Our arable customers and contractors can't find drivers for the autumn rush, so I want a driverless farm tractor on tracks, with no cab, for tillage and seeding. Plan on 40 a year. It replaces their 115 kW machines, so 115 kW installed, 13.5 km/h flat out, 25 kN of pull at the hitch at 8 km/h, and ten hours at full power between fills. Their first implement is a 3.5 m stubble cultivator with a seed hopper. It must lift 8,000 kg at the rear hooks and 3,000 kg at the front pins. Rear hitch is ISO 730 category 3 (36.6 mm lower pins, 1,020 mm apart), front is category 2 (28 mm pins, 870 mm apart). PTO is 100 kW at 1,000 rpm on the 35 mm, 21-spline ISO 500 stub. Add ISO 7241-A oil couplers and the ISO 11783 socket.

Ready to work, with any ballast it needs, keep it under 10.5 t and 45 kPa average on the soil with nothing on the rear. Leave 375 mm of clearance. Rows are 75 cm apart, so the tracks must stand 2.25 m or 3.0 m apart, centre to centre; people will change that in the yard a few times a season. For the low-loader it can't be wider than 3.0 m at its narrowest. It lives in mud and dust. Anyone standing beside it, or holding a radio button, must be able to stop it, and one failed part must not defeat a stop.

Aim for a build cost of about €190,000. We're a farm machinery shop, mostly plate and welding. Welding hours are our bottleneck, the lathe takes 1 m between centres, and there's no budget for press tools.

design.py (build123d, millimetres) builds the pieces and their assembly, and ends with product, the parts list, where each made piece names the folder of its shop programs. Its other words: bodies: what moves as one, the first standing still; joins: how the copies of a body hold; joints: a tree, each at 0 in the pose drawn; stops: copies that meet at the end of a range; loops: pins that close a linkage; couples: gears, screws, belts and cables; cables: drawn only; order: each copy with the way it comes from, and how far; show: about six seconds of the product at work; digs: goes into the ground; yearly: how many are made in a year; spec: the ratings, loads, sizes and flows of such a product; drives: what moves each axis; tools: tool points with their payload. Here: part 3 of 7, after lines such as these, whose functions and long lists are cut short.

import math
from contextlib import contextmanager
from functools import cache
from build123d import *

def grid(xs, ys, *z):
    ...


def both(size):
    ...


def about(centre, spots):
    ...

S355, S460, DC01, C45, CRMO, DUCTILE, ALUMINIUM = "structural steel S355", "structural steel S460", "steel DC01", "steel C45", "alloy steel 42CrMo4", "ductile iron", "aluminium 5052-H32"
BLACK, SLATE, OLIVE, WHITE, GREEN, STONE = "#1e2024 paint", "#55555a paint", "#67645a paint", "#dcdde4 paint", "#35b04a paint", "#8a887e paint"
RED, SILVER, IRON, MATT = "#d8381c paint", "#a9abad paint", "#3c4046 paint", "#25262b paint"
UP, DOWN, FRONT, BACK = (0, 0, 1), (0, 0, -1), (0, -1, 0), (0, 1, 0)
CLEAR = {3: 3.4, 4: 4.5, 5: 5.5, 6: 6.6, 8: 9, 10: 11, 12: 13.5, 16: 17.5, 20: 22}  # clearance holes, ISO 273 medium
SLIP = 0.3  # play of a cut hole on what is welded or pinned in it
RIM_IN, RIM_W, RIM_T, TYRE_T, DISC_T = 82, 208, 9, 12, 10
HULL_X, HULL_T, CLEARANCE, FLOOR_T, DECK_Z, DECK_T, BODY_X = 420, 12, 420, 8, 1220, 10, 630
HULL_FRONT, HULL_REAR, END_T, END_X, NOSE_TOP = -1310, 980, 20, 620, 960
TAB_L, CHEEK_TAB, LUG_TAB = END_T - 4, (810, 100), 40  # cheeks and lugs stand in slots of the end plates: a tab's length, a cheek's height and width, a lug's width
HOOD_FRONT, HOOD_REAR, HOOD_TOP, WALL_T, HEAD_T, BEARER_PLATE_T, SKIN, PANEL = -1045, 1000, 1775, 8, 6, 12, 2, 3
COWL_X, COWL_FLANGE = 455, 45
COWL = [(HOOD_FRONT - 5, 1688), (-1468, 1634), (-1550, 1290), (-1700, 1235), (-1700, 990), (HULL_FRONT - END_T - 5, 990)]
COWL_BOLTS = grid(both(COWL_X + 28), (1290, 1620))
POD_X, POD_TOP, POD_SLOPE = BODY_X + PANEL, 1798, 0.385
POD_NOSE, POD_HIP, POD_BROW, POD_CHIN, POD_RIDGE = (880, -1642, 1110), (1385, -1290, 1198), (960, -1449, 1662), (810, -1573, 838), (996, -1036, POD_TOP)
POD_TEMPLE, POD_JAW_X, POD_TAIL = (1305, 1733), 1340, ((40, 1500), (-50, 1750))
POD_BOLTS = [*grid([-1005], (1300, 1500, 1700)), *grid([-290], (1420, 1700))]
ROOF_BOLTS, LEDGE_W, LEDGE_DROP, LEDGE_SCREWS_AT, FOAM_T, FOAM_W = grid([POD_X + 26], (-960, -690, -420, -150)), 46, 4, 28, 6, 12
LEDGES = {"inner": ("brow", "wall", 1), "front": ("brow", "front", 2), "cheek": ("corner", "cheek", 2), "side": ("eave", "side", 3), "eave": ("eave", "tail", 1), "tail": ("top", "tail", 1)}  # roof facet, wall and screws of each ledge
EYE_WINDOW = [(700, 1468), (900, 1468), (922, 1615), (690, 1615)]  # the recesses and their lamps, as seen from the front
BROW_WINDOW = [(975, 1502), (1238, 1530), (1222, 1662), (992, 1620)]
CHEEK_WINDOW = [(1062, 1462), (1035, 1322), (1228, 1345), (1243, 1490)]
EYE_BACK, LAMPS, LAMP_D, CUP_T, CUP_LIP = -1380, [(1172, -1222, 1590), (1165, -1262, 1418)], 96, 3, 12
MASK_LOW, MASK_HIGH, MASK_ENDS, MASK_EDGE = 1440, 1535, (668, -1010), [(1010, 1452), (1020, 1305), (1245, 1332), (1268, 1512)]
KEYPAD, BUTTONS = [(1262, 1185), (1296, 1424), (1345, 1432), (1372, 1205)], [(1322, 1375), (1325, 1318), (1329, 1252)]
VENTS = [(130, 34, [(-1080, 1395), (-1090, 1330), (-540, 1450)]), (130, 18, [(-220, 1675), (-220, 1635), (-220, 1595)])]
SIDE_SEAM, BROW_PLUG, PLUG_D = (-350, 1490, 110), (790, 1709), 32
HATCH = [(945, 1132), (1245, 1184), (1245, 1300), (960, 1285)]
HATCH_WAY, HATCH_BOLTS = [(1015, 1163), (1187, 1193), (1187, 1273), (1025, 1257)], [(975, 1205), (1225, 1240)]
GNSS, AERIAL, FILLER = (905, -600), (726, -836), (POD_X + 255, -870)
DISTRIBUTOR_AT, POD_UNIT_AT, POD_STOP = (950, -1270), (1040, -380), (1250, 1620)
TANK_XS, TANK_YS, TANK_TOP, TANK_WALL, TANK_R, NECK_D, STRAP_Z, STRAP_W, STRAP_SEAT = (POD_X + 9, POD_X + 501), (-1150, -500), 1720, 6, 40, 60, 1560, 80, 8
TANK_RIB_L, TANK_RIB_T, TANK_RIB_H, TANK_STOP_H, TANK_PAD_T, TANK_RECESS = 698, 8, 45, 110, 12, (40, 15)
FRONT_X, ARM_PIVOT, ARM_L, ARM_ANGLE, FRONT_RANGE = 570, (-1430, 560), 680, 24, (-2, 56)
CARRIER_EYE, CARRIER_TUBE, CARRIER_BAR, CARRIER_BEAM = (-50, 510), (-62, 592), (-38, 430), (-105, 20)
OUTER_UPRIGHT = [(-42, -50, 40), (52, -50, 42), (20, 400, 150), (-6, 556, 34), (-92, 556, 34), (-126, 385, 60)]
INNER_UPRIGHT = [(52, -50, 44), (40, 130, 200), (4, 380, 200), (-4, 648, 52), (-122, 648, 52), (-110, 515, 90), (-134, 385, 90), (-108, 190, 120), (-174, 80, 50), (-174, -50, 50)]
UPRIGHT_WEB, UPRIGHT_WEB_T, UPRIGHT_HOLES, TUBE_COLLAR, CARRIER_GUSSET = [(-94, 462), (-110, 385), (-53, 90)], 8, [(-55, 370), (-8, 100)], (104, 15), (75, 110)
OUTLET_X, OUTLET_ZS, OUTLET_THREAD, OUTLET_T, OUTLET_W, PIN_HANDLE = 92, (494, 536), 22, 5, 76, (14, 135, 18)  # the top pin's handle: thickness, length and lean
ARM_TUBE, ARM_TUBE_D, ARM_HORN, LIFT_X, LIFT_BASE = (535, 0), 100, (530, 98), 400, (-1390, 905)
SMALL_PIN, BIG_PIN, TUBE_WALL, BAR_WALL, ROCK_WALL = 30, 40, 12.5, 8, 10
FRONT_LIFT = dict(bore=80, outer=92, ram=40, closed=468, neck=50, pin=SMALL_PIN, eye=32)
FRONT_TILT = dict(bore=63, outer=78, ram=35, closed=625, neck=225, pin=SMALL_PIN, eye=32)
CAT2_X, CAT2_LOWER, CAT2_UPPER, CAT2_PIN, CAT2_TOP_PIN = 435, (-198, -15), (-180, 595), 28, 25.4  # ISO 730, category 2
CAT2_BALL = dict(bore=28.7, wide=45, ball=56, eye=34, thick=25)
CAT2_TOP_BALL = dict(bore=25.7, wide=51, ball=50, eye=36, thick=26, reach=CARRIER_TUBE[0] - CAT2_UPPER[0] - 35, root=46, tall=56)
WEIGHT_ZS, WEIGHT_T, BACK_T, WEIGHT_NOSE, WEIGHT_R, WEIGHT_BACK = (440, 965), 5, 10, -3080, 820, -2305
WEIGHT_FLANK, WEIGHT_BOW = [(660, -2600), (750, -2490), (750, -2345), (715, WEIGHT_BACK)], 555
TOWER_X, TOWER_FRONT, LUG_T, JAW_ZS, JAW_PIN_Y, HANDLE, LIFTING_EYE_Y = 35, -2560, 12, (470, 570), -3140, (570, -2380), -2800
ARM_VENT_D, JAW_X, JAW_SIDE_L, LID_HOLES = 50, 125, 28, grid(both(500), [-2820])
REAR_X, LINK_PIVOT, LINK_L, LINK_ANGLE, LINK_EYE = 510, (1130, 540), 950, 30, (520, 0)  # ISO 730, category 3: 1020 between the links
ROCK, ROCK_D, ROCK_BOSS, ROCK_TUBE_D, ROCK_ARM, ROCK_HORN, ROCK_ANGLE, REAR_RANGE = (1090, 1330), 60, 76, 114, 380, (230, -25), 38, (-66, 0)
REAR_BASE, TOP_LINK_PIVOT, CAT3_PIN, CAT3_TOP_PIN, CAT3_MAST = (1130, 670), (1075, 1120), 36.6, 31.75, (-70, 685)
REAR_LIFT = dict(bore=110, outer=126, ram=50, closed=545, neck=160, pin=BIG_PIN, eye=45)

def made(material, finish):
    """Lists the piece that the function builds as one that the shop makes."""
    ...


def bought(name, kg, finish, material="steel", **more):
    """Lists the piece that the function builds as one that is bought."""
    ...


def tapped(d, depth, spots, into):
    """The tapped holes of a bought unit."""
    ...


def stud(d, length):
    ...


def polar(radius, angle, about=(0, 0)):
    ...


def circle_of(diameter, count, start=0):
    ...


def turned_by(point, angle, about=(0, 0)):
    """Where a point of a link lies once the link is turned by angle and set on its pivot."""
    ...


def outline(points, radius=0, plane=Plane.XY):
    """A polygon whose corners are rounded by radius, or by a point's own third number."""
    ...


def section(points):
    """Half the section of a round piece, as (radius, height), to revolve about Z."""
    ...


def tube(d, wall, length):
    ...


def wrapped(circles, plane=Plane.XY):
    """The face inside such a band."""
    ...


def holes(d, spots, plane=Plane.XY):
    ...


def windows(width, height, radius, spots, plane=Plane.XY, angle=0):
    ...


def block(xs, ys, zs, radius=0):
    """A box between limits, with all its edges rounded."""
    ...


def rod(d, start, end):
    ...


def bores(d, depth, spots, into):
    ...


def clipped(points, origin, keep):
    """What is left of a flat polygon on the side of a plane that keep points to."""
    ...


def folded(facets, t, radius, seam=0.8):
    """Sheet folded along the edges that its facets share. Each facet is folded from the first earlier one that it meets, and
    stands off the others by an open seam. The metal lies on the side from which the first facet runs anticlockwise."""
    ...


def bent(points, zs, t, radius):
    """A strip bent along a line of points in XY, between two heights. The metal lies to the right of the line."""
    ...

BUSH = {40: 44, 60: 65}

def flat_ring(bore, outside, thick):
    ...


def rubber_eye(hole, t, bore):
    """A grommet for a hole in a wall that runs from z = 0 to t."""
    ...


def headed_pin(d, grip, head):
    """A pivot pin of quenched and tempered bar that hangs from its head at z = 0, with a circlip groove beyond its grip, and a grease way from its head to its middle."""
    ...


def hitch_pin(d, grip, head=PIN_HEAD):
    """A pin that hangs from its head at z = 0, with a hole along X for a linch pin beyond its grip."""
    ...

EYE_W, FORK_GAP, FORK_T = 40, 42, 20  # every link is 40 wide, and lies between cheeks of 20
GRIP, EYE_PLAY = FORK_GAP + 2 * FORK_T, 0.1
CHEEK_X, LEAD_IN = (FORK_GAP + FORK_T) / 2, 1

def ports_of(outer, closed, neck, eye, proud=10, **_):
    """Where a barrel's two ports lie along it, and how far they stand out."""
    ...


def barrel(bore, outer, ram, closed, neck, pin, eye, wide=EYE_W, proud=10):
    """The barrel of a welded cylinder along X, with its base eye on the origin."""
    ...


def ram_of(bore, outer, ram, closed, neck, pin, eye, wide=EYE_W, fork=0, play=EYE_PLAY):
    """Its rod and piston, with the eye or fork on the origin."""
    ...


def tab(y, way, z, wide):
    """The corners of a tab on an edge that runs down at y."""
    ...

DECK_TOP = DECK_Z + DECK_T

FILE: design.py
def slots_on(a, b, margin, xs):
    """Cutters for rows of air slots in the facet of the intake screen that runs from a to b."""
    run = math.dist(a, b)
    face = Plane((*a, 0), UP, (b[1] - a[1], a[0] - b[0], 0))
    rows = int((run - 2 * margin) // SCREEN_ROW) + 1
    way = math.copysign(1, face.y_dir.dot(Vector(*b) - Vector(*a)))
    slot = block(*[both(size / 2) for size in SCREEN_SLOT], both(2 * SKIN))
    return [face.location * Pos((i - (xs - 1) / 2) * SCREEN_COLUMN, way * run / 2 + (j - (rows - 1) / 2) * SCREEN_ROW) * slot for i in range(xs) for j in range(rows)]


SCREEN_SLOT, SCREEN_COLUMN, SCREEN_ROW = (128, 8), 140, 14


@made(DC01, "#34373c paint")
def make_intake_screen():
    """Drawn in (y, z)."""
    with BuildPart() as screen:
        add(bent(COWL, both(COWL_X), SKIN, SKIN))
        add(slots_on(*COWL[1:3], 28, 6) + slots_on(*COWL[3:5], 28, 6), mode=Mode.SUBTRACT)
    return screen.part


def cowl_cheek(s):
    x, back, low = s * COWL_X, HOOD_FRONT, DECK_TOP + 5
    wall = [(x, y, z) for y, z in [(back, COWL[0][1]), *COWL[1:], (COWL[-1][0], low), (back, low)]]
    flange = [wall[0], wall[-1], (x + s * COWL_FLANGE, back, low), (x + s * COWL_FLANGE, back, COWL[0][1])]
    with BuildPart() as cheek:
        add(folded([wall[::s], flange], SKIN, SKIN))
        add(bores(CLEAR[8], SKIN, [(a, HOOD_FRONT, z) for a, z in COWL_BOLTS if a * s > 0], FRONT), mode=Mode.SUBTRACT)
    return cheek.part


@made(DC01, "#34373c paint")
def make_left_cowl_cheek():
    return cowl_cheek(1)


@made(DC01, "#34373c paint")
def make_right_cowl_cheek():
    return cowl_cheek(-1)


# ---------------------------------------------------------------- Pods

def through(a, b, c):
    """The plane through three points, facing away from the middle of the pod."""
    a, b, c = Vector(a), Vector(b), Vector(c)
    normal = (b - a).cross(c - a).normalized()
    return Plane(a, z_dir=normal if normal.dot(a - Vector(950, -900, 1450)) > 0 else -normal)


def ahead(plane, x, z):
    """The point of a plane that lies straight behind (x, z)."""
    n, o = plane.z_dir, plane.origin
    return Vector(x, o.Y - (n.X * (x - o.X) + n.Z * (z - o.Z)) / n.Y, z)


def pod_floor_z(y):
    return POD_CHIN[2] + POD_SLOPE * (y - POD_CHIN[1])


def pod_planes():
    nose, hip, brow, chin, ridge = map(Vector, (POD_NOSE, POD_HIP, POD_BROW, POD_CHIN, POD_RIDGE))
    across, along, up = Vector(1, 0, 0), Vector(0, 1, 0), Vector(0, 0, 1)
    cheek, jaw = through(nose, hip, brow), through(nose, hip, chin)
    temple, (tail_low, tail_high) = ahead(cheek, *POD_TEMPLE), [Vector(POD_X, *p) for p in POD_TAIL]
    waist_end = hip + (temple - hip) * ((tail_low.Z - hip.Z) / (temple.Z - hip.Z))
    return {"front": through(nose, nose + across, brow), "cheek": cheek, "side": through(hip, hip + along, temple), "tail": through(tail_low, tail_low + across, tail_high),
            "chin": through(nose, nose + across, chin), "jaw": jaw, "sill": through(hip, ahead(jaw, POD_JAW_X, 975), (waist_end.X, tail_low.Y, tail_low.Z)),
            "top": through(ridge, ridge + across, ridge + along), "brow": through(brow, brow + across, ridge), "corner": through(brow, temple, ridge), "eave": through(temple, temple + along, ridge),
            "wall": through(tail_low, tail_low + along, tail_low + up), "floor": through(chin, chin + across, chin + along + up * POD_SLOPE)}


POD = pod_planes()


def facet(name, *limits):
    """A facet of the pod: what the other planes leave of its own. Each limit keeps what lies on the side that it faces."""
    points = [POD[name].from_local_coords((a, b)) for a, b in circle_of(12000, 4)]
    for plane in POD.values():
        points = clipped(points, plane.origin, -plane.z_dir)
    for plane in limits:
        points = clipped(points, plane.origin, plane.z_dir)
    return points


def patch(name, corners, start, thick, radius=0):
    """A plate on a facet, between two depths, with the outline that the corners show from the front."""
    plane = POD[name].offset(start)
    shape = outline([tuple(plane.to_local_coords(ahead(POD[name], *p)))[:2] for p in corners], radius, plane)
    return Solid.extrude(shape.face(), plane.z_dir * thick)


def pierced(name, d, spots, depth=30):
    return [rod(d, p - POD[name].z_dir * depth, p + POD[name].z_dir * depth) for p in (ahead(POD[name], *spot) for spot in spots)]


def recess_windows():
    return [patch(name, corners, -10, 20, 8) for name, corners in (("front", EYE_WINDOW), ("cheek", BROW_WINDOW), ("cheek", CHEEK_WINDOW))]


def handed(part, s):
    return part if s > 0 else part.mirror(Plane.YZ)


DISTRIBUTOR, FLOOR_UP, DISTRIBUTOR_H = Vector(*DISTRIBUTOR_AT, pod_floor_z(DISTRIBUTOR_AT[1])), -POD["floor"].z_dir, 40
POD_UNIT = Vector(*POD_UNIT_AT, pod_floor_z(POD_UNIT_AT[1]))  # the stop receiver stands here in the left pod, the fuel valve in the right one
STRAP_BOLTS = grid((TANK_YS[0] - 28, TANK_YS[1] + 28), (STRAP_Z - 22, STRAP_Z + 22))
CLINCH_HOLE, RIVET_HOLE, POD_WAY_D = 8.7, 9, 70
POD_WAY, ROOF_FACETS, ROOF_GAP = (-440, 1660), ("top", "eave", "brow", "corner"), 0.8


def ledge_frame(roof, wall):
    """The face of a ledge under a roof facet, with its X along the wall and its Y away from it."""
    face, side = POD[roof].offset(-LEDGE_DROP), POD[wall]
    inward = (face.z_dir * side.z_dir.dot(face.z_dir) - side.z_dir).normalized()
    return Plane(face.origin + inward * ((side.origin - face.origin).dot(side.z_dir) / inward.dot(side.z_dir)), inward.cross(face.z_dir), face.z_dir)


def ledge_layout(name):
    """A ledge's corners and screws on that face. It ends just short of the next wall, fold or ledge."""
    roof, wall, count = LEDGES[name]
    frame = ledge_frame(roof, wall)
    points = [frame.from_local_coords(p) for p in ((-3000, 0), (3000, 0), (3000, LEDGE_W), (-3000, LEDGE_W))]
    for other, plane in POD.items():
        if other not in (roof, wall):
            points = clipped(points, plane.offset(-LEDGE_DROP - PANEL * (other in ROOF_FACETS)).origin, -plane.z_dir)
    if beside := {"inner": "front", "eave": "side", "tail": "wall"}.get(name):
        next_one = ledge_frame(roof, beside)
        points = clipped(points, next_one.from_local_coords((0, LEDGE_W + 1)), next_one.y_dir)
    corners = [tuple(frame.to_local_coords(p))[:2] for p in points]
    start, end = (pick(x for x, y in corners if y > LEDGE_W - 1) for pick in (min, max))
    return corners, [(start + (end - start) * (k + 0.5) / count, LEDGE_SCREWS_AT) for k in range(count)]


def ledge(name):
    """A strip that is welded inside the pod's rim, and takes the roof's gasket and screws. Turned over, it fits the other pod"""
    corners, screws = ledge_layout(name)
    with BuildPart() as strip:
        extrude(outline(corners), PANEL / 2, both=True)
        extrude(holes(RIVET_HOLE, screws), PANEL, both=True, mode=Mode.SUBTRACT)
    return strip.part


def ledge_screws(name):
    """Where a ledge's screws stand on it, and the way they point."""
    frame = ledge_frame(*LEDGES[name][:2])
    return [frame.from_local_coords(p) for p in ledge_layout(name)[1]], frame.z_dir


def roof_holes(*facets):
    found = [ledge_screws(name) for name, (roof, *_) in LEDGES.items() if roof in facets]
    return [hole for spots, way in found for hole in bores(CLEAR[6], LEDGE_DROP + 2 * SKIN, spots, way)]


def pod_space(roofs, walls):
    """The upper part of the pod's inside, less so much under its roof and so much from its walls."""
    space = block((0, 2000), (-2000, 500), (1500, 2000))
    for name in (*ROOF_FACETS, "front", "cheek", "side", "tail", "wall"):
        space = space.split(POD[name].offset(-(roofs if name in ROOF_FACETS else walls)), Keep.BOTTOM)
    return space


def roof_gasket(s):
    """It is stuck under the roof's edge, and the ledges squeeze it by a third"""
    with BuildPart() as gasket:
        add(pod_space(0, 1))
        add([pod_space(FOAM_T, 0), pod_space(-FOAM_T, 1 + FOAM_W)], mode=Mode.SUBTRACT)
    return handed(gasket.part, s)


@bought("blind rivet nut M6 with spacer head 13 x 4, sheet 0.5-3, steel", 0.006, "zinc steel", threads=tapped(6, 6.5, [(0, 0, -7.5)], DOWN))
def make_rivet_nut():
    """The roof is screwed down onto its head. It is drawn before it is set"""
    r = RIVET_HOLE / 2
    with BuildPart() as nut:
        revolve(section([(3, -14), (r, -14), (r, 0), (6.5, 0), (6.5, LEDGE_DROP), (3.6, LEDGE_DROP), (3.6, -7.5), (3, -7.5)]), Axis.Z)
    return nut.part

def pod_tub(s):
    """Inner wall and floor, with a ledge for the roof"""
    ledge_z = POD_TOP - LEDGE_DROP - PANEL
    wall = facet("wall", Plane((0, 0, ledge_z), z_dir=DOWN))
    a, b = [p for p in wall if abs(p.Z - ledge_z) < 0.01]
    with BuildPart() as tub:
        add(folded([wall, facet("floor"), [a, b, b + (LEDGE_W, 0, 0), a + (LEDGE_W, 0, 0)]], PANEL, PANEL))
        for ys in ((-1100, POD_RIDGE[1] + 10), (-80, 0)):
            add(block((BODY_X - 1, POD_X + 50), ys, (ledge_z - 2 * PANEL, POD_TOP + 1)), mode=Mode.SUBTRACT)
        for d, spots in ((CLEAR[12], POD_BOLTS), (CLEAR[8], STRAP_BOLTS), (POD_WAY_D, [POD_WAY])):
            add(bores(d, PANEL, [(BODY_X, *p) for p in spots], (1, 0, 0)), mode=Mode.SUBTRACT)
        add(bores(RIVET_HOLE, PANEL, [(*p, ledge_z) for p in ROOF_BOLTS], UP) + bores(CLEAR[8], PANEL, [DISTRIBUTOR, POD_UNIT], -FLOOR_UP), mode=Mode.SUBTRACT)
    return handed(tub.part, s)


def pod_skirt(s):
    with BuildPart() as skirt:
        add(folded([facet("sill"), facet("jaw"), facet("chin")], SKIN, SKIN))
    return handed(skirt.part, s)


def pod_shell(s):
    side = Plane(POD["side"].origin, BACK, POD["side"].z_dir)
    lean, under_roof = side.y_dir.Z, [Plane(POD[name].offset(-ROOF_GAP).origin, z_dir=-POD[name].z_dir) for name in ROOF_FACETS]
    with BuildPart() as shell:
        add(folded([facet(name, *under_roof) for name in ("side", "cheek", "front", "tail")], SKIN, SKIN))
        add(recess_windows() + pierced("cheek", 22.3, BUTTONS, 10) + pierced("tail", 22.3, [POD_STOP], 10), mode=Mode.SUBTRACT)
        if s < 0:
            add([patch("cheek", HATCH_WAY, -10, 20, 10), *pierced("cheek", CLINCH_HOLE, HATCH_BOLTS, 10)], mode=Mode.SUBTRACT)
        for long, high, spots in VENTS:
            extrude(windows(long, high, 6, [(y - POD_HIP[1], (z - POD_HIP[2]) / lean) for y, z in spots], side), SKIN, mode=Mode.SUBTRACT)
        y, z, long = SIDE_SEAM
        extrude(windows(3, long, 1, [(y - POD_HIP[1], (z - POD_HIP[2]) / lean)], side), SKIN, mode=Mode.SUBTRACT)
    return handed(shell.part, s)


GNSS_BOLTS = [polar(45, angle, GNSS) for angle in (30, 150, 270)]


def pod_roof(s):
    top = Plane.XY.offset(POD_TOP)
    with BuildPart() as roof:
        add(folded([facet("top"), facet("eave")], SKIN, SKIN))
        for d, spots in ((CLEAR[6], ROOF_BOLTS + GNSS_BOLTS), (20, [GNSS]), (NECK_HOLE, [FILLER]), (12.5, [AERIAL] if s > 0 else [])):
            if spots:
                extrude(holes(d, spots, top), SKIN, mode=Mode.SUBTRACT)
        add(roof_holes("top", "eave"), mode=Mode.SUBTRACT)
    return handed(roof.part, s)


def pod_brow(s):
    with BuildPart() as brow:
        add(folded([facet("brow"), facet("corner")], SKIN, SKIN))
        add(roof_holes("brow", "corner"), mode=Mode.SUBTRACT)
        if s > 0:
            add(pierced("brow", PLUG_D, [BROW_PLUG], 10), mode=Mode.SUBTRACT)
    return handed(brow.part, s)


@bought("blanking plug for a 32 mm hole in 2 mm sheet", 0.006, "black rubber", "rubber")
def make_brow_plug():
    return rubber_eye(PLUG_D, SKIN, 0)


def lamp_mask(s):
    """The black surround of the recesses: it lies on the shell, and wraps from its front round to its side."""
    outer = {name: POD[name].offset(SKIN) for name in ("cheek", "front", "side")}
    wings, folds = [], []
    for name, low, end in (("front", MASK_LOW, Plane((MASK_ENDS[0], 0, 0), z_dir=(-1, 0, 0))), ("side", MASK_HIGH, Plane((0, MASK_ENDS[1], 0), z_dir=BACK))):
        points = [outer[name].from_local_coords(p) for p in circle_of(12000, 4)]
        for plane in (outer["cheek"], Plane((0, 0, low), z_dir=DOWN), end, POD["brow" if name == "front" else "eave"]):
            points = clipped(points, plane.origin, -plane.z_dir)
        wings.append(points)
        folds.append(sorted((p for p in points if abs(outer["cheek"].to_local_coords(p).Z) < 0.01), key=lambda p: p.Z))
    with BuildPart() as mask:
        add(folded([[*folds[0][::-1], *[ahead(outer["cheek"], *p) for p in MASK_EDGE], *folds[1]], *wings], SKIN, 2 * SKIN))
        add(recess_windows(), mode=Mode.SUBTRACT)
    return handed(mask.part, s)


def grown(corners, by):
    return offset(outline(corners, 8, Plane.XZ), by) if by else outline(corners, 8, Plane.XZ)


RADAR_AT = (790, EYE_BACK, 1545)
CUPS = {"eye": ("front", EYE_WINDOW, RADAR_AT), "brow": ("cheek", BROW_WINDOW, LAMPS[0]), "cheek": ("cheek", CHEEK_WINDOW, LAMPS[1])}


def cup(kind, s):
    """A black pocket that runs straight back from its window, behind a lip that is bonded to the shell."""
    name, corners, (x, back, z) = CUPS[kind]
    prism = lambda by, y: Solid.extrude(grown(corners, by).face().translate((0, y, 0)), Vector(0, -600, 0))
    slab = lambda depth: Solid.make_box(3000, 3000, depth, POD[name].offset(-depth)).translate((POD[name].x_dir + POD[name].y_dir) * -1500)
    with BuildPart() as part:
        add([prism(CUP_T, back + CUP_T) & slab(600), prism(CUP_LIP, back + CUP_T) & slab(CUP_T)])
        add(prism(0, back), mode=Mode.SUBTRACT)
        add([rod(d, (x + dx, back - 1, z), (x + dx, back + CUP_T + 1, z)) for d, dx in ((CLEAR[8], 0), (10, -28))], mode=Mode.SUBTRACT)
    return handed(part.part, s)


def keypad(s):
    with BuildPart() as plate:
        add(patch("cheek", KEYPAD, SKIN, SKIN, 5))
        add(pierced("cheek", 22.3, BUTTONS), mode=Mode.SUBTRACT)
    return handed(plate.part, s)


def fuel_tank_body(inset):
    """The tank less inset all round; its floor follows the pod's and straddles a rib, a groove in each side takes the strap, and an upright one stands 16 clear of the pod's bolts."""
    (front, rear), rise = (TANK_YS[0] + inset, TANK_YS[1] - inset), inset * math.hypot(1, POD_SLOPE)
    half, mid, seat = (TANK_XS[1] - TANK_XS[0]) / 2 - inset, sum(TANK_YS) / 2, 2 * TANK_RIB_T + inset
    with BuildPart() as body:
        extrude(outline([(front, pod_floor_z(front) + rise), (rear, pod_floor_z(rear) + rise), (rear, TANK_TOP - inset), (front, TANK_TOP - inset)], 0, Plane.YZ), half, both=True)
        fillet(body.edges(), TANK_R - inset)
        extrude(windows(2 * seat + 1, 2 * (TANK_RIB_H + 12 + inset), seat, [(mid, pod_floor_z(mid))], Plane.YZ), 2 * half, both=True, mode=Mode.SUBTRACT)
        fillet(body.edges().filter_by(Axis.X).sort_by_distance((0, mid, pod_floor_z(mid)))[:2], 2 * TANK_WALL - inset)
        grooves = grid(both(half + inset), [STRAP_Z])
        extrude(windows(2 * (STRAP_SEAT + inset) + 1, STRAP_W + 2 * (STRAP_SEAT + inset), STRAP_SEAT + inset, grooves, Plane.XZ), -2 * TANK_YS[0], mode=Mode.SUBTRACT)
        flat, deep = TANK_RECESS[0], TANK_RECESS[1] + inset
        extrude(windows(2 * deep + 1, flat + 2 * deep, deep, grid(both(half + inset), POD_BOLTS[0][:1])), POD_TOP, mode=Mode.SUBTRACT)
    return body.part


NECK_TOP, NECK_ROOT, NECK_BORE, NECK_THREAD, SEAL_T, SEAL_SQUEEZE = POD_TOP + 4, 10, 50, 30, 2, 0.4
PICKUP_Y, PICKUP_HOLE, PICKUP_NECK, PICKUP_H = -1075, 32, 23.4, 28


def fuel_tank_neck(inset):
    r, root, low = NECK_D / 2 - inset, NECK_ROOT + inset, TANK_TOP - inset
    with BuildPart() as neck:
        revolve(section([(0, low - 10), (r + root + 1, low - 10), (r + root + 1, low), (r, low, root), (r, NECK_TOP - inset), (0, NECK_TOP - inset)]), Axis.Z)
    return neck.part.translate((0, FILLER[1], 0))


@made("HDPE", "black plastic")
def make_fuel_tank():
    with BuildPart() as tank:
        add([fuel_tank_body(0), fuel_tank_neck(0)])
        add([fuel_tank_body(TANK_WALL), fuel_tank_neck(TANK_WALL), rod(NECK_BORE, (0, FILLER[1], NECK_TOP - NECK_THREAD), (0, FILLER[1], NECK_TOP))], mode=Mode.SUBTRACT)
        add(bores(PICKUP_HOLE, TANK_WALL, [(0, PICKUP_Y, TANK_TOP)], DOWN), mode=Mode.SUBTRACT)
    return tank.part


@bought("vented tank cap M50 x 2", 0.08, "black plastic", "PA6", threads=stud(NECK_BORE, NECK_THREAD - 2))
def make_tank_cap():
    r, tip = NECK_BORE / 2, 2 - NECK_THREAD
    with BuildPart() as cap:
        revolve(section([(0, tip), (r, tip), (r, 0), (r + 15, 0), (r + 15, 12, 4), (0, 12)]), Axis.Z)
    return cap.part


@bought("flat seal 50 x 60 x 2, nbr", 0.003, "black rubber", "rubber NBR")
def make_cap_seal():
    return flat_ring(NECK_BORE + 0.2, NECK_D, SEAL_T)


@bought("tank bushing for a 32 mm hole, nbr", 0.01, "black rubber", "rubber NBR")
def make_pickup_seal():
    r = PICKUP_HOLE / 2
    with BuildPart() as bushing:
        revolve(section([(11, -4), (r - 0.5, -4), (r + 0.8, 0), (r, 0), (r, TANK_WALL), (r + 4, TANK_WALL), (r + 4, TANK_WALL + 3), (11, TANK_WALL + 3)]), Axis.Z)
    return bushing.part


@bought("fuel pickup with strainer, return and level sender, push-in", 0.5, "black plastic", "POM")
def make_fuel_pickup():
    """Its pipe ends just over the lowest part of the tank's floor."""
    with BuildPart() as pickup:
        add([block(both(32), both(20), (0, PICKUP_H), 4), rod(PICKUP_NECK, (0, 0, 1), (0, 0, -16)), rod(18, (0, 0, 0), (0, 0, pod_floor_z(PICKUP_Y) + 20 - TANK_TOP))])
    return pickup.part


@bought("grommet for a 70 mm hole in 3 mm sheet", 0.02, "black rubber", "rubber")
def make_pod_grommet():
    return rubber_eye(POD_WAY_D, PANEL, 62)


@made(DC01, "zinc steel")
def make_tank_strap():
    """Draws the tank against its pads, which it squeezes by a quarter"""
    (front, rear), foot, crown = TANK_YS, POD_X, TANK_XS[1] - STRAP_SEAT - 0.5
    with BuildPart() as strap:
        add(bent([(foot, front - 48), (foot, front), (crown, front), (crown, rear), (foot, rear), (foot, rear + 48)], both(STRAP_W / 2), PANEL, PANEL))
        add(bores(CLEAR[8], PANEL, [(foot, y, z - STRAP_Z) for y, z in STRAP_BOLTS], (1, 0, 0)), mode=Mode.SUBTRACT)
    return strap.part


@made("foam", "black rubber")
def make_tank_pad():
    with BuildPart() as pad:
        Box(380, 120, TANK_PAD_T)
    return pad.part


def tank_rib(high):
    """It stands across the pod's floor, from the inner wall to the skirt."""
    with BuildPart() as rib:
        extrude(outline([(8, 0), (TANK_RIB_L, 0), (TANK_RIB_L, 25), (TANK_XS[1] - POD_X, high), (0, high), (0, 8)]), TANK_RIB_T / 2, both=True)
    return rib.part


@made(S355, STONE)
def make_tank_rib():
    """Stiffens the floor under and behind the tank"""
    return tank_rib(TANK_RIB_H)


@made(S355, STONE)
def make_tank_stop():
    """Stiffens the floor ahead of the tank, whose foot bears on it"""
    return tank_rib(TANK_STOP_H)


NECK_HOLE = NECK_D + 10


@bought("grommet for a 70 mm hole in 2 mm sheet", 0.02, "black rubber", "rubber")
def make_neck_grommet():
    return rubber_eye(NECK_HOLE, SKIN, NECK_D + 1)


@made(DC01, WHITE)
def make_service_flap():
    """Covers a hand hole to the lamps' and buttons' plugs."""
    with BuildPart() as plate:
        add(patch("cheek", HATCH, SKIN, SKIN, 12))
        add(pierced("cheek", CLEAR[6], HATCH_BOLTS), mode=Mode.SUBTRACT)
    return handed(plate.part, -1)


@bought("round LED headlamp 12 V 20 W, 96 mm, M8 stud", 0.45, "#b9c0c8 paint", "aluminium", threads=stud(8, 16))
def make_headlamp():
    r = LAMP_D / 2
    with BuildPart() as lamp:
        revolve(section([(0, -16), (4, -16), (4, 0), (22, 0), (r, 30), (r, 52), (r - 8, 52), (r - 10, 42), (26, 42), (24, 50, 6), (0, 54)]), Axis.Z)
    return lamp.part


@bought("safety-rated radar 60 GHz, range 9 m, two safety outputs that open on an obstacle or a fault, 12 V 4 W, M8 stud", 0.3, "black plastic", "PBT-GF30", threads=stud(8, 16))
def make_radar():
    with BuildPart() as radar:
        add([block(both(55), both(38), (0, 45), 6), rod(8, (0, 0, 1), (0, 0, -16))])
    return radar.part


DISTRIBUTOR_PORTS = range(-84, 85, 24)


@bought("distributor, eight M12 sockets, IP67, 12 V 8 A, M8 stud", 0.25, "black plastic", "PA6", threads=stud(8, 16))
def make_distributor():
    with BuildPart() as box:
        add([block(both(98), both(20), (0, 26), 4), rod(8, (0, 0, 1), (0, 0, -16)), *bores(16, DISTRIBUTOR_H - 20, grid(DISTRIBUTOR_PORTS, [0], 20), UP)])
    return box.part


RECEIVER_H, FUEL_VALVE_H, FUEL_PORTS = 45, 75, {"engine": -36, "left": 0, "right": 36}  # a feed and a return for each


@bought("remote stop receiver 868 MHz, two safety outputs that open when the link is lost, IP67, 12 V 2 W, M8 stud", 0.4, "#e0b010 paint", "aluminium", threads=stud(8, 16))
def make_stop_receiver():
    with BuildPart() as receiver:
        add([block(both(65), both(40), (0, RECEIVER_H), 5), rod(8, (0, 0, 1), (0, 0, -16))])
    return receiver.part


@bought("six-port motorised fuel changeover valve for 10 mm lines, 12 V, M8 stud", 0.5, "black plastic", "POM", threads=stud(8, 16))
def make_fuel_valve():
    """It joins the engine's feed and return to one tank at a time. The vehicle controller changes over by the level senders, before a pickup can uncover."""
    with BuildPart() as valve:
        add([block(both(75), both(32), (0, FUEL_VALVE_H - 20), 6), rod(8, (0, 0, 1), (0, 0, -16)), *bores(10, 25, grid(FUEL_PORTS.values(), both(14), FUEL_VALVE_H), DOWN)])
    return valve.part


STOP_BUTTON = "mushroom stop switch, 22.3 panel hole, twist release, 2 NC, 12 V 2 A"


@bought(STOP_BUTTON, 0.04, "#e8c414 plastic", "PA6", threads=stud(22, 16))
def make_stop_switch():
    with BuildPart() as switch:
        revolve(section([(0, -45), (10, -45), (10, -16), (11, -16), (11, 0), (19, 0), (19, 3), (13, 3), (13, 14), (6, 14), (6, 6), (9, 6), (9, 2), (0, 2)]), Axis.Z)
    return switch.part


@bought(STOP_BUTTON, 0.015, "#d01e1e plastic", "PA6")
def make_stop_head():
    with BuildPart() as head:
        revolve(section([(0, 2), (9, 2), (9, 6), (6, 6), (6, 14), (20, 14), (20, 27, 6), (0, 30)]), Axis.Z)
    return head.part


@bought("lit push switch, 22.3 panel hole, 1 NO, 12 V 2 A", 0.04, "#efe6d2 plastic", "PA6", threads=stud(22, 16))
def make_push_button():
    with BuildPart() as button:
        revolve(section([(0, -40), (10, -40), (10, -16), (11, -16), (11, 0), (15, 0), (15, 9), (12, 9), (12, 11), (0, 11)]), Axis.Z)
    return button.part


@bought("warning sounder 12 V 5 W, 105 dB, IP67, 22.3 panel hole", 0.15, "black plastic", "PA6", threads=stud(22, 16))
def make_sounder():
    """It sounds for three seconds before the engine, the tracks, a lift or the PTO start"""
    with BuildPart() as sounder:
        revolve(section([(0, -45), (10, -45), (10, -16), (11, -16), (11, 0), (35, 0), (35, 34, 4), (24, 34), (10, 22), (0, 22)]), Axis.Z)
    return sounder.part


@bought("switch ring nut M22 x 1.5", 0.004, "black plastic", "PA6", threads=[{"male": False, "d": 22, "pitch": 1.5, "from": [0, 0, 0], "to": [0, 0, 6]}])
def make_switch_nut():
    with BuildPart() as nut:
        with BuildSketch():
            RegularPolygon(15, 8)
            Circle(11, mode=Mode.SUBTRACT)
        extrude(amount=6)
    return nut.part


GNSS_HOLES = [(x - GNSS[0], y - GNSS[1], 0) for x, y in GNSS_BOLTS]


@bought("RTK satellite antenna and receiver, CAN, 12 V 3 W", 0.6, "#c9ccd2 plastic", "ASA", threads=tapped(6, 12, GNSS_HOLES, UP))
def make_satellite_antenna():
    with BuildPart() as antenna:
        revolve(section([(0, 0), (78, 0), (78, 14), (90, 18), (90, 34, 6), (60, 42), (0, 42)]), Axis.Z)
        add(bores(6, 12, GNSS_HOLES, UP), mode=Mode.SUBTRACT)
    return antenna.part


@bought("whip aerial for the remote stop, M12 foot", 0.06, "black plastic", "TPE", threads=stud(12, 18))
def make_aerial():
    with BuildPart() as aerial:
        revolve(section([(0, -18), (6, -18), (6, 0), (12, 0), (12, 8), (6, 22), (4, 120), (0, 120)]), Axis.Z)
    return aerial.part


@bought("low puck aerial for LTE, M12 foot", 0.12, "black plastic", "ASA", threads=stud(12, 18))
def make_modem_aerial():
    with BuildPart() as aerial:
        revolve(section([(0, -18), (6, -18), (6, 0), (40, 0), (40, 15, 8), (0, 15)]), Axis.Z)
    return aerial.part


@made(DC01, STONE)
def make_inner_ledge():
    return ledge("inner")


@made(DC01, STONE)
def make_front_ledge():
    return ledge("front")


@made(DC01, STONE)
def make_cheek_ledge():
    return ledge("cheek")


@made(DC01, STONE)
def make_side_ledge():
    return ledge("side")


@made(DC01, STONE)
def make_eave_ledge():
    return ledge("eave")


@made(DC01, STONE)
def make_tail_ledge():
    return ledge("tail")


ROOF_FOAM = "self-adhesive sealing tape 12 x 6, closed-cell epdm foam, 3.7 m"


@bought(ROOF_FOAM + ", on the left roof", 0.04, "black rubber", "foam")
def make_left_roof_gasket():
    return roof_gasket(1)


@bought(ROOF_FOAM + ", on the right roof", 0.04, "black rubber", "foam")
def make_right_roof_gasket():
    return roof_gasket(-1)


@made(DC01, STONE)
def make_left_pod_tub():
    return pod_tub(1)


@made(DC01, STONE)
def make_right_pod_tub():
    return pod_tub(-1)


@made(DC01, OLIVE)
def make_left_pod_skirt():
    return pod_skirt(1)


@made(DC01, OLIVE)
def make_right_pod_skirt():
    return pod_skirt(-1)


@made(DC01, WHITE)
def make_left_pod_shell():
    return pod_shell(1)


@made(DC01, WHITE)
def make_right_pod_shell():
    return pod_shell(-1)


@made(DC01, SLATE)
def make_left_pod_roof():
    return pod_roof(1)


@made(DC01, SLATE)
def make_right_pod_roof():
    return pod_roof(-1)


@made(DC01, SLATE)
def make_left_pod_brow():
    return pod_brow(1)


@made(DC01, SLATE)
def make_right_pod_brow():
    return pod_brow(-1)


@made(ALUMINIUM, MATT)
def make_left_lamp_mask():
    return lamp_mask(1)


@made(ALUMINIUM, MATT)
def make_right_lamp_mask():
    return lamp_mask(-1)


@made(ALUMINIUM, MATT)
def make_left_keypad():
    return keypad(1)


@made(ALUMINIUM, MATT)
def make_right_keypad():
    return keypad(-1)


@made("PA12", "black plastic")
def make_left_eye_cup():
    return cup("eye", 1)


@made("PA12", "black plastic")
def make_right_eye_cup():
    return cup("eye", -1)


@made("PA12", "black plastic")
def make_left_brow_cup():
    return cup("brow", 1)


@made("PA12", "black plastic")
def make_right_brow_cup():
    return cup("brow", -1)


@made("PA12", "black plastic")
def make_left_cheek_cup():
    return cup("cheek", 1)


@made("PA12", "black plastic")
def make_right_cheek_cup():
    return cup("cheek", -1)


# ---------------------------------------------------------------- Front linkage and weight

ARM_TURN = 180 - ARM_ANGLE
ARM_TIP = polar(ARM_L, ARM_TURN, ARM_PIVOT)
TILT_BASE = (ARM_PIVOT[0] + CARRIER_EYE[0], ARM_PIVOT[1] + CARRIER_EYE[1])
NOSE_Y, TAIL_Y = HULL_FRONT - END_T, HULL_REAR + END_T
SENSOR_BOLTS, FRONT_SENSOR, REAR_SENSOR = grid(both(30), [0]), (300, 20), (128, 25)


def on_arm(point):
    """Where a point of a front arm lies, given along the arm and above it."""
    return turned_by((point[0], -point[1]), ARM_TURN, ARM_PIVOT)


def on_carrier(point):
    return ARM_TIP[0] + point[0], ARM_TIP[1] + point[1]


@made(S355, BLACK)
def make_front_cheek():
    (ay, az), (ty, tz) = ARM_PIVOT, TILT_BASE
    with BuildPart() as plate:
        with BuildSketch():
            add(outline([(NOSE_Y, az - 125), (ay - 62, az - 70, 55), (ay - 62, az + 70, 55), (NOSE_Y - 50, az + 150, 60), (NOSE_Y - 50, tz - 100, 60), (ty - 34, tz - 32, 30), (ty - 34, tz + 32, 30), (NOSE_Y, tz + 110), *tab(NOSE_Y, 1, *CHEEK_TAB)]))
            add([holes(BIG_PIN, [ARM_PIVOT]), holes(SMALL_PIN, [TILT_BASE])], mode=Mode.SUBTRACT)
        extrude(amount=FORK_T / 2, both=True)
    return plate.part


def lug_outline(reach, radius, half, tabbed=False):
    """A lug about its pin, whose root lies reach away along +X."""
    root = [(reach, -half), *(tab(reach, 1, 0, LUG_TAB)[::-1] if tabbed else []), (reach, half)]
    return outline([*root, (-radius, 0.8 * radius, 0.75 * radius), (-radius, -0.8 * radius, 0.75 * radius)])


def bush_seats(d, spots):
    """Cutters for the seats of bushes in an arm or link, with a lead-in on each face."""
    r, half = BUSH[d] / 2, EYE_W / 2
    seat = Solid.revolve(section([(0, -half), (r + LEAD_IN, -half), (r, LEAD_IN - half), (r, half - LEAD_IN), (r + LEAD_IN, half), (0, half)]).face(), 360, Axis.Z)
    return [seat.translate((*p, 0)) for p in spots]


def ball_socket(ball, eye, thick, reach=0, root=0, tall=0, **_):
    """The eye of a ball joint about the origin. One with a shank is welded on by its root, reach away along +X; one without is welded into a hole."""
    with BuildPart() as socket:
        extrude(wrapped([(0, 0, eye), (reach - tall / 2, 0, tall / 2)]) if reach else holes(2 * eye, [(0, 0)]), thick / 2, both=True)
        if reach:
            add(block((reach - tall / 2, reach), both(tall / 2), both(thick / 2)))
            add(block((reach - 22, reach), both(tall / 2), both(root / 2)))
        Sphere((ball + EYE_PLAY) / 2, mode=Mode.SUBTRACT)
    return socket.part


def ball_of(bore, wide, ball, **_):
    """Its ball, with a collar on each side."""
    collar = bore / 2 + 6
    shoulder = math.sqrt(ball**2 / 4 - collar**2)
    with BuildPart() as part:
        with BuildSketch(Plane.XZ):
            with BuildLine():
                Polyline((collar, shoulder), (collar, wide / 2), (bore / 2, wide / 2), (bore / 2, -wide / 2), (collar, -wide / 2), (collar, -shoulder))
                ThreePointArc((collar, -shoulder), (ball / 2, 0), (collar, shoulder))
            make_face()
        revolve(axis=Axis.Z)
    return part.part


@made(S355, BLACK)
def make_lift_lug():
    with BuildPart() as plate:
        extrude(lug_outline(NOSE_Y - LIFT_BASE[0], 36, 48, True), FORK_T / 2, both=True)
        Cylinder((SMALL_PIN + SLIP) / 2, FORK_T, mode=Mode.SUBTRACT)
    return plate.part


@made(S355, "#4a4f55 paint")
def make_front_arm():
    """Along X from its pivot, with its belly toward +Y."""
    with BuildPart() as arm:
        with BuildSketch():
            add(wrapped([(0, 0, 62), (ARM_L, 0, 54), (0.58 * ARM_L, 25, 85)]))
            add([holes(8, about(FRONT_SENSOR, SENSOR_BOLTS)), holes(ARM_VENT_D, [ARM_TUBE])], mode=Mode.SUBTRACT)
        extrude(amount=EYE_W / 2, both=True)
        add(bush_seats(BIG_PIN, [(0, 0), (ARM_L, 0)]), mode=Mode.SUBTRACT)
    return arm.part


@made(S355, BLACK)
def make_arm_tube():
    with BuildPart() as part:
        revolve(tube(ARM_TUBE_D, TUBE_WALL, 2 * FRONT_X - EYE_W), Axis.Z)
    return part.part


@made(S355, BLACK)
def make_arm_horn():
    """Slides over the arm tube, and takes a lift cylinder's rod"""
    eye = (ARM_HORN[0] - ARM_TUBE[0], -ARM_HORN[1])
    with BuildPart() as plate:
        with BuildSketch():
            add(wrapped([(0, 0, ARM_TUBE_D / 2 + 20), (*eye, 36)]))
            add([holes(ARM_TUBE_D + SLIP, [(0, 0)]), holes(SMALL_PIN + SLIP, [eye])], mode=Mode.SUBTRACT)
        extrude(amount=FORK_T / 2, both=True)
    return plate.part


@made(S355, "#454b52 paint")
def make_outer_upright():
    """A blade that is widest at its shoulder, under the upper pin."""
    with BuildPart() as plate:
        with BuildSketch():
            add(outline(OUTER_UPRIGHT))
            add([holes(BIG_PIN, [(0, 0)]), holes(SMALL_PIN, [CARRIER_EYE]), holes(34, UPRIGHT_HOLES)], mode=Mode.SUBTRACT)
        extrude(amount=FORK_T / 2, both=True)
    return plate.part


@made(S355, BLACK)
def make_inner_upright():
    with BuildPart() as plate:
        with BuildSketch():
            add(outline(INNER_UPRIGHT))
            add([holes(BIG_PIN, [(0, 0)]), holes(SMALL_PIN, [CARRIER_EYE]), holes(TOP_TUBE_D - 2 * TUBE_WALL, [CARRIER_TUBE])], mode=Mode.SUBTRACT)
        extrude(amount=FORK_T / 2, both=True)
    return plate.part


CARRIER_W, TOP_TUBE_D, BAR_SIZE, BEAM_SIZE = 2 * FRONT_X - GRIP, 70, (50, 70), (80, 80)


@made(S355, BLACK)
def make_upright_web():
    """Closes the front of an upright, which makes a channel of its two plates."""
    with BuildPart() as web:
        add(bent(UPRIGHT_WEB, both(FORK_GAP / 2), UPRIGHT_WEB_T, 1.5 * UPRIGHT_WEB_T))
    return web.part


@made(S355, BLACK)
def make_tube_collar():
    return flat_ring(TOP_TUBE_D + SLIP, *TUBE_COLLAR)


@made(S355, BLACK)
def make_carrier_gusset():
    """Drawn about the corner between an upright and the bar or the beam."""
    (wide, high), toe = CARRIER_GUSSET, 12
    with BuildPart() as plate:
        extrude(outline([(0, toe), (toe, 0), (wide, 0), (wide, toe), (2.4 * toe, 3 * toe, 50), (toe, high), (0, high)]), DISC_T / 2, both=True)
    return plate.part


OUTLET_Y, OUTLET_FOOT = CARRIER_TUBE[0] - TOP_TUBE_D / 2, CARRIER_BAR[1] + BAR_SIZE[1] / 2


@made(S355, BLACK)
def make_outlet_bracket():
    """Stands on the bar and lies against the tube, beside the top hitch."""
    with BuildPart() as bracket:
        add(bent([(OUTLET_Y, CARRIER_TUBE[1] + 28), (OUTLET_Y, OUTLET_FOOT + OUTLET_T), (CARRIER_BAR[0] + 8, OUTLET_FOOT + OUTLET_T)], both(OUTLET_W / 2), OUTLET_T, 1.5 * OUTLET_T))
        add(bores(OUTLET_THREAD + 0.5, OUTLET_T, [(OUTLET_Y, z, 0) for z in OUTLET_ZS], (-1, 0, 0)), mode=Mode.SUBTRACT)
    return bracket.part


OUTLET_TAIL = 32


@bought("push-pull coupler 1/2 inch, ISO 7241-1 A, bulkhead M22 x 1.5, with dust plug", 0.3, "zinc steel", threads=stud(OUTLET_THREAD, OUTLET_TAIL))
def make_front_outlet():
    r = OUTLET_THREAD / 2
    with BuildPart() as outlet:
        revolve(section([(0, -OUTLET_TAIL), (r, -OUTLET_TAIL), (r, 0), (14, 0), (14, 16), (19, 16), (19, 22), (17, 25), (17, 35), (19, 38), (19, 44), (13, 44), (13, 52, 3), (0, 52)]), Axis.Z)
        with BuildSketch():
            RegularPolygon(15, 6, major_radius=False)
        extrude(amount=12)
    return outlet.part


@bought("bulkhead lock nut M22 x 1.5, ISO 8434-1", 0.02, "zinc steel", threads=[{"male": False, "d": OUTLET_THREAD, "pitch": 1.5, "from": [0, 0, 0], "to": [0, 0, 8]}])
def make_outlet_nut():
    with BuildPart() as nut:
        with BuildSketch():
            RegularPolygon(15, 6, major_radius=False)
            Circle(OUTLET_THREAD / 2, mode=Mode.SUBTRACT)
        extrude(amount=8)
    return nut.part


@made(S355, BLACK)
def make_carrier_tube():
    with BuildPart() as part:
        revolve(tube(TOP_TUBE_D, TUBE_WALL, CARRIER_W), Axis.Z)
    return part.part


def box_tube(size, wall):
    with BuildSketch() as sketch:
        RectangleRounded(*size, 2 * wall)
        RectangleRounded(size[0] - 2 * wall, size[1] - 2 * wall, wall, mode=Mode.SUBTRACT)
    return sketch.sketch


@made(S355, BLACK)
def make_carrier_bar():
    with BuildPart() as part:
        extrude(box_tube(BAR_SIZE, BAR_WALL), CARRIER_W / 2, both=True)
    return part.part


@made(S355, BLACK)
def make_carrier_beam():
    with BuildPart() as part:
        extrude(box_tube(BEAM_SIZE, BAR_WALL), CARRIER_W / 2, both=True)
    return part.part


HITCH_T = 25


@made(S355, BLACK)
def make_hitch_lug():
    """Slides over the carrier beam, and holds a lower ball joint."""
    with BuildPart() as plate:
        with BuildSketch():
            add(wrapped([(*CARRIER_BEAM, 76), (*CAT2_LOWER, 44)]))
            add([windows(BEAM_SIZE[0] + SLIP, BEAM_SIZE[1] + SLIP, 2 * BAR_WALL, [CARRIER_BEAM]), holes(2 * CAT2_BALL["eye"] + SLIP, [CAT2_LOWER])], mode=Mode.SUBTRACT)
        extrude(amount=HITCH_T / 2, both=True)
    return plate.part


@made(S355, BLACK)
def make_top_lug():
    """Slides over the carrier's tube and bar; the pair holds the upper ball end between them, and has an ear to hang the carrier from."""
    ear = (CARRIER_TUBE[0] + 22, CARRIER_TUBE[1] + 62)
    with BuildPart() as plate:
        with BuildSketch():
            add(wrapped([(*CARRIER_BAR, 62), (*ear, 26), (*CARRIER_TUBE, 58)]))
            add([windows(BAR_SIZE[0] + SLIP, BAR_SIZE[1] + SLIP, 2 * BAR_WALL, [CARRIER_BAR]), holes(TOP_TUBE_D + SLIP, [CARRIER_TUBE]), holes(FORK_T + 2, [ear])], mode=Mode.SUBTRACT)
        extrude(amount=FORK_T / 2, both=True)
    return plate.part


FRONT_JOINT, FRONT_TOP_JOINT = "weld-in ball joint ISO 730, category 2, 28.7 x 45", "weld-on top link ball end ISO 730, category 2, 25.7 x 51"


@bought(FRONT_JOINT, 0.25, BLACK)
def make_front_socket():
    return ball_socket(**CAT2_BALL)


@bought(FRONT_JOINT, 0.45, "zinc steel")
def make_front_ball():
    return ball_of(**CAT2_BALL)


@bought(FRONT_TOP_JOINT, 1.3, BLACK)
def make_front_top_socket():
    return ball_socket(**CAT2_TOP_BALL)


@bought(FRONT_TOP_JOINT, 0.35, "zinc steel")
def make_front_top_ball():
    return ball_of(**CAT2_TOP_BALL)


@made(CRMO, "zinc steel")
def make_link_pin():
    return headed_pin(BIG_PIN, GRIP, BIG_PIN + 10)


@made(CRMO, "zinc steel")
def make_cylinder_pin():
    return headed_pin(SMALL_PIN, GRIP, SMALL_PIN + 10)


HITCH_FLOAT = 4  # the weight may lie so far off its balls each way, across and in height
HITCH_GRIP, TOWER_GRIP = CAT2_BALL["wide"] + 2 * (HITCH_FLOAT + LUG_T), 2 * TOWER_X + LUG_T


@bought("lower link pin ISO 730, category 2", 0.45, "zinc steel")
def make_front_hitch_pin():
    return hitch_pin(CAT2_PIN, HITCH_GRIP)


@bought("top link pin ISO 730, category 2, with handle", 0.8, "zinc steel")
def make_front_top_pin():
    d, long, lean = PIN_HANDLE
    root = Vector(0, 0, 1.2 * d)
    with BuildPart() as pin:
        add(hitch_pin(CAT2_TOP_PIN, TOWER_GRIP, 2 * d))
        add(rod(d, root, root + Vector(-math.cos(math.radians(lean)), 0, math.sin(math.radians(lean))) * long))
    return pin.part


@bought("top link pin ISO 730, category 2", 0.6, "zinc steel")
def make_tower_pin():
    """The tower's other holes keep a pin each, for a shorter mast and for a lifting chain."""
    return hitch_pin(CAT2_TOP_PIN, TOWER_GRIP)


FRONT_LIFTER = "hydraulic cylinder 80/40 x 310, eye ends for 30 mm pins, load-holding valve, 210 bar"
FRONT_TILTER = "hydraulic cylinder 63/35 x 110, eye ends for 30 mm pins, load-holding valve with a diverter cock, 210 bar"
REAR_LIFTER = "hydraulic cylinder 110/50 x 260, eye and fork for 40 mm pins, load-holding valve, 210 bar"


@bought(FRONT_LIFTER, 9, BLACK)
def make_front_lift_barrel():
    return barrel(**FRONT_LIFT)


@bought(FRONT_LIFTER, 5, "chrome")
def make_front_lift_rod():
    return ram_of(**FRONT_LIFT)


@bought(FRONT_TILTER, 7, "#b4b3ae paint")
def make_tilt_barrel():
    """Its gland is screwed on."""
    end, r = FRONT_TILT["closed"] - FRONT_TILT["neck"], FRONT_TILT["outer"] / 2
    with BuildPart() as part:
        add(barrel(**FRONT_TILT))
        revolve(outline([(end - 24, r - 2), (end - 1, r - 2), (end - 1, r + 6, 3), (end - 24, r + 6, 3)]), Axis.X)
    return part.part


TILT_VALVE_AT, TILT_VALVE = 285, (90, 50, 52)

@bought(FRONT_TILTER, 1.5, "#c9cbcc paint")
def make_tilt_valve():
    """The load-holding block that the cylinder's maker welds on top of the barrel, which is toward -Y, with its two cartridges and its pipe to the base end. Its cock turns the oil over to a pair of front outlets."""
    (long, wide, high), r, base = TILT_VALVE, FRONT_TILT["outer"] / 2, ports_of(**FRONT_TILT)[0][0]
    with BuildPart() as valve:
        add(block((TILT_VALVE_AT - long / 2, TILT_VALVE_AT + long / 2), (-r - high, 10 - r), both(wide / 2), 3))
        with BuildSketch(Plane.XZ.offset(r + high)), Locations(*grid([TILT_VALVE_AT + x for x in both(22)], [0])):
            RegularPolygon(12, 6, major_radius=False)
        extrude(amount=26)
        add(bent_bar([(TILT_VALVE_AT, -r - 30, 0), (base, -r - 30, 0), (base, 5 - r, 0)], 12, 0, 20))
        add(rod(2 * r, (0, 0, 0), (FRONT_TILT["closed"], 0, 0)), mode=Mode.SUBTRACT)
    return valve.part


@bought(FRONT_TILTER, 5, "chrome")
def make_tilt_rod():
    return ram_of(**FRONT_TILT)


@bought(REAR_LIFTER, 13, BLACK)
def make_rear_lift_barrel():
    return barrel(**REAR_LIFT)


@bought(REAR_LIFTER, 11, "chrome")
def make_rear_lift_rod():
    return ram_of(**REAR_LIFT, fork=135)


BOW_CENTRE = (0, WEIGHT_NOSE + WEIGHT_T + WEIGHT_R)
BOW_ANGLE = math.degrees(math.asin(WEIGHT_BOW / WEIGHT_R))
BOW_END = polar(WEIGHT_R, BOW_ANGLE - 90, BOW_CENTRE)
WEIGHT_H = WEIGHT_ZS[1] - WEIGHT_ZS[0]


def weight_plan():
    """The room inside the weight's shell."""
    flank = [BOW_END, *WEIGHT_FLANK]
    with BuildSketch() as sketch:
        with BuildLine():
            Polyline(*flank, *[(-x, y) for x, y in flank[::-1]])
            ThreePointArc((-BOW_END[0], BOW_END[1]), (0, WEIGHT_NOSE + WEIGHT_T), BOW_END)
        make_face()
    return sketch.sketch


@made(S355, STONE)
def make_weight_bow():
    with BuildPart() as plate:
        with BuildSketch(Plane.XZ.rotated((0, 0, -90 - BOW_ANGLE))):
            with Locations((WEIGHT_R + WEIGHT_T / 2, 0)):
                Rectangle(WEIGHT_T, WEIGHT_H)
        revolve(axis=Axis.Z, revolution_arc=2 * BOW_ANGLE)
    return plate.part


@made(S355, STONE)
def make_weight_flank():
    with BuildPart() as plate:
        add(bent([BOW_END, *WEIGHT_FLANK], both(WEIGHT_H / 2), WEIGHT_T, 2 * WEIGHT_T))
    return plate.part


@made(S355, STONE)
def make_weight_back():
    with BuildPart() as plate:
        Box(2 * WEIGHT_FLANK[-1][0], WEIGHT_H, BACK_T, align=(Align.CENTER, Align.CENTER, Align.MAX))
    return plate.part


@made(S355, STONE)
def make_weight_floor():
    with BuildPart() as plate:
        extrude(offset(weight_plan(), WEIGHT_T + 7), WEIGHT_T)
    return plate.part


WEIGHT_TOP, LIFTING_EYE_W = WEIGHT_ZS[1] + WEIGHT_T, 200
TOWER_TOE = BOW_CENTRE[1] - math.sqrt(WEIGHT_R**2 - (TOWER_X + LUG_T / 2) ** 2)
TOWER_PINS = [on_carrier((CAT2_UPPER[0] - 30, CAT2_UPPER[1] - 150)), (-2345, WEIGHT_TOP + 65)]
TOWER_ROOT = [(TOWER_FRONT, WEIGHT_ZS[1]), (TOWER_TOE, JAW_ZS[1] + 40), (TOWER_TOE, WEIGHT_ZS[0]), (WEIGHT_BACK, WEIGHT_ZS[0])]


def slot_for(x, ys, play):
    return block((x - LUG_T / 2 - play, x + LUG_T / 2 + play), (ys[0] - play, ys[1] + play), (0, WEIGHT_H))


EYE_YS = [LIFTING_EYE_Y + y for y in both(LIFTING_EYE_W / 2)]


@made(S355, STONE)
def make_weight_lid():
    with BuildPart() as plate:
        extrude(offset(weight_plan(), WEIGHT_T + 7), WEIGHT_T)
        add([slot_for(x, (TOWER_FRONT, WEIGHT_BACK + 20), SLIP / 2) for x in both(TOWER_X)] + [slot_for(0, EYE_YS, SLIP / 2)], mode=Mode.SUBTRACT)
        extrude(holes(20, grid([0], (EYE_YS[0] - 35, EYE_YS[1] + 35)) + LID_HOLES) + holes(HANDLE_D + SLIP, grid(both(HANDLE[0]), HANDLE[1:])), WEIGHT_T, mode=Mode.SUBTRACT)
    return plate.part


@bought("heavy concrete with magnetite aggregate, 3250 kg/m3, poured", 1520, "#9a9892 paint", "concrete")
def make_weight_fill():
    root = outline([(y, z - WEIGHT_ZS[0]) for y, z in [*TOWER_ROOT, (WEIGHT_BACK, WEIGHT_ZS[1])]], 0, Plane.YZ)
    with BuildPart() as fill:
        extrude(offset(weight_plan(), -0.8, kind=Kind.INTERSECTION), WEIGHT_H - 1)
        for x in both(TOWER_X):
            extrude(root.translate((x, 0, 0)), LUG_T / 2, both=True, mode=Mode.SUBTRACT)
        add(slot_for(0, EYE_YS, 0), mode=Mode.SUBTRACT)
    return fill.part


@made(S355, IRON)
def make_weight_tower():
    """It stands on the floor inside the fill, and ties the top pin and the tow jaw to the back plate."""
    eye = on_carrier(CAT2_UPPER)
    with BuildPart() as plate:
        with BuildSketch():
            add(outline([(TOWER_FRONT, WEIGHT_TOP), *TOWER_ROOT, (WEIGHT_BACK, WEIGHT_TOP), (eye[0] + 38, eye[1] - 120, 80), (eye[0] + 38, eye[1] + 40, 34), (eye[0] - 50, eye[1] + 40, 34), (eye[0] - 130, eye[1] - 250, 200)]))
            with Locations(eye):
                SlotCenterToCenter(2 * HITCH_FLOAT, CAT2_TOP_PIN + SLIP, rotation=90, mode=Mode.SUBTRACT)
            add(holes(CAT2_TOP_PIN + SLIP, TOWER_PINS), mode=Mode.SUBTRACT)
        extrude(amount=LUG_T / 2, both=True)
    return plate.part


@made(S355, STONE)
def make_weight_lug():
    with BuildPart() as plate:
        extrude(lug_outline(on_carrier(CAT2_LOWER)[0] - WEIGHT_BACK - BACK_T, 38, 110), LUG_T / 2, both=True)
        Cylinder((CAT2_PIN + SLIP) / 2, LUG_T, mode=Mode.SUBTRACT)
    return plate.part


@made(S355, STONE)
def make_lifting_eye():
    """Drawn about the top of the lid; its shank goes down through the fill to the floor."""
    half, foot = LIFTING_EYE_W / 2, WEIGHT_ZS[0] - WEIGHT_TOP
    with BuildPart() as plate:
        with BuildSketch():
            add(outline([(-half, 0), (-half, foot), (half, foot), (half, 0), (30, 76, 30), (-30, 76, 30)]))
            add(outline([(-56, 10), (56, 10), (16, 54), (-16, 54)], 8), mode=Mode.SUBTRACT)
        extrude(amount=LUG_T / 2, both=True)
    return plate.part


@made(S355, STONE)
def make_tow_jaw():
    with BuildPart() as plate:
        with BuildSketch():
            add(outline([(-JAW_X, WEIGHT_NOSE + 30), (JAW_X, WEIGHT_NOSE + 30), (JAW_X, WEIGHT_NOSE - 35, 15), (45, JAW_PIN_Y - 40, 30), (-45, JAW_PIN_Y - 40, 30), (-JAW_X, WEIGHT_NOSE - 35, 15)]))
            add([holes(2 * (WEIGHT_R + WEIGHT_T), [BOW_CENTRE]), holes(CAT2_PIN + 0.7, [(0, JAW_PIN_Y)])], mode=Mode.SUBTRACT)
        extrude(amount=LUG_T)
    return plate.part


@made(S355, STONE)
def make_jaw_side():
    """Closes the tow jaw at each side."""
    with BuildPart() as plate:
        Box(JAW_SIDE_L, JAW_ZS[1] - JAW_ZS[0] - LUG_T, LUG_T, align=(Align.MAX, Align.MIN, Align.CENTER))
    return plate.part


@made(S355, "#c4c4bf paint")
def make_jaw_pad():
    with BuildPart() as plate:
        extrude(windows(72, 72, 5, [(0, 0)]), WEIGHT_T)
    return plate.part


TOW_GRIP = 115


@bought("drawbar pin 28 x 140 with head", 0.8, "zinc steel")
def make_tow_pin():
    return hitch_pin(CAT2_PIN, TOW_GRIP, 14)


HANDLE_D, HANDLE_H, HANDLE_L, HANDLE_R, GRIP_L = 16, 105, 50, 32, 170


def bent_bar(corners, d, wall, radius):
    """Round bar or tube, bent at the corners."""
    corners, pieces = [Vector(p) for p in corners], []
    cut_at = lambda point, way: Face(Wire.make_circle(d / 2, Plane(point, z_dir=way)), [Wire.make_circle(d / 2 - wall, Plane(point, z_dir=way))] if wall else [])
    start = corners[0]
    for corner, onward in zip(corners[1:], corners[2:]):
        before, after = (corner - start).normalized(), (onward - corner).normalized()
        angle, axis = before.get_angle(after), before.cross(after).normalized()
        back = radius * math.tan(math.radians(angle / 2))
        end = corner - before * back
        pieces += [Solid.extrude(cut_at(start, before), end - start), Solid.revolve(cut_at(end, before), angle, Axis(end + axis.cross(before) * radius, axis))]
        start = corner + after * back
    return pieces[0].fuse(*pieces[1:], Solid.extrude(cut_at(start, corners[-1] - start), corners[-1] - start), glue=True)


HANDLE_PATH = [(0, 0, -WEIGHT_T), (0, 0, HANDLE_H), (0, -HANDLE_L, HANDLE_H)]


@made("mild steel S235", "#b9b8b0 paint")
def make_weight_handle():
    with BuildPart() as handle:
        add(bent_bar(HANDLE_PATH, HANDLE_D, 0, HANDLE_R))
    return handle.part


@made("mild steel S235", "#b9b8b0 paint")
def make_handle_grip():
    with BuildPart() as grip:
        Box(HANDLE_D, HANDLE_D / 2, GRIP_L)
    return grip.part


# ---------------------------------------------------------------- Rear linkage

HOOK = polar(LINK_L, LINK_ANGLE, LINK_PIVOT)
ROD_TOP, ROD_FOOT = polar(ROCK_ARM, ROCK_ANGLE, ROCK), turned_by(LINK_EYE, LINK_ANGLE, LINK_PIVOT)
RAM_TOP, MAST_EYE = turned_by(ROCK_HORN, ROCK_ANGLE, ROCK), (HOOK[0] + CAT3_MAST[0], HOOK[1] + CAT3_MAST[1])
ROD_L, TOP_LINK_L = math.dist(ROD_TOP, ROD_FOOT), math.dist(TOP_LINK_PIVOT, MAST_EYE)


def rear_cheek_foot():
    (ly, lz), (by, bz) = LINK_PIVOT, REAR_BASE
    return [(TAIL_Y, lz - 110), (ly + 58, lz - 66, 50), (by + 52, bz + 48, 45), (TAIL_Y + 68, bz + 48, 15)]
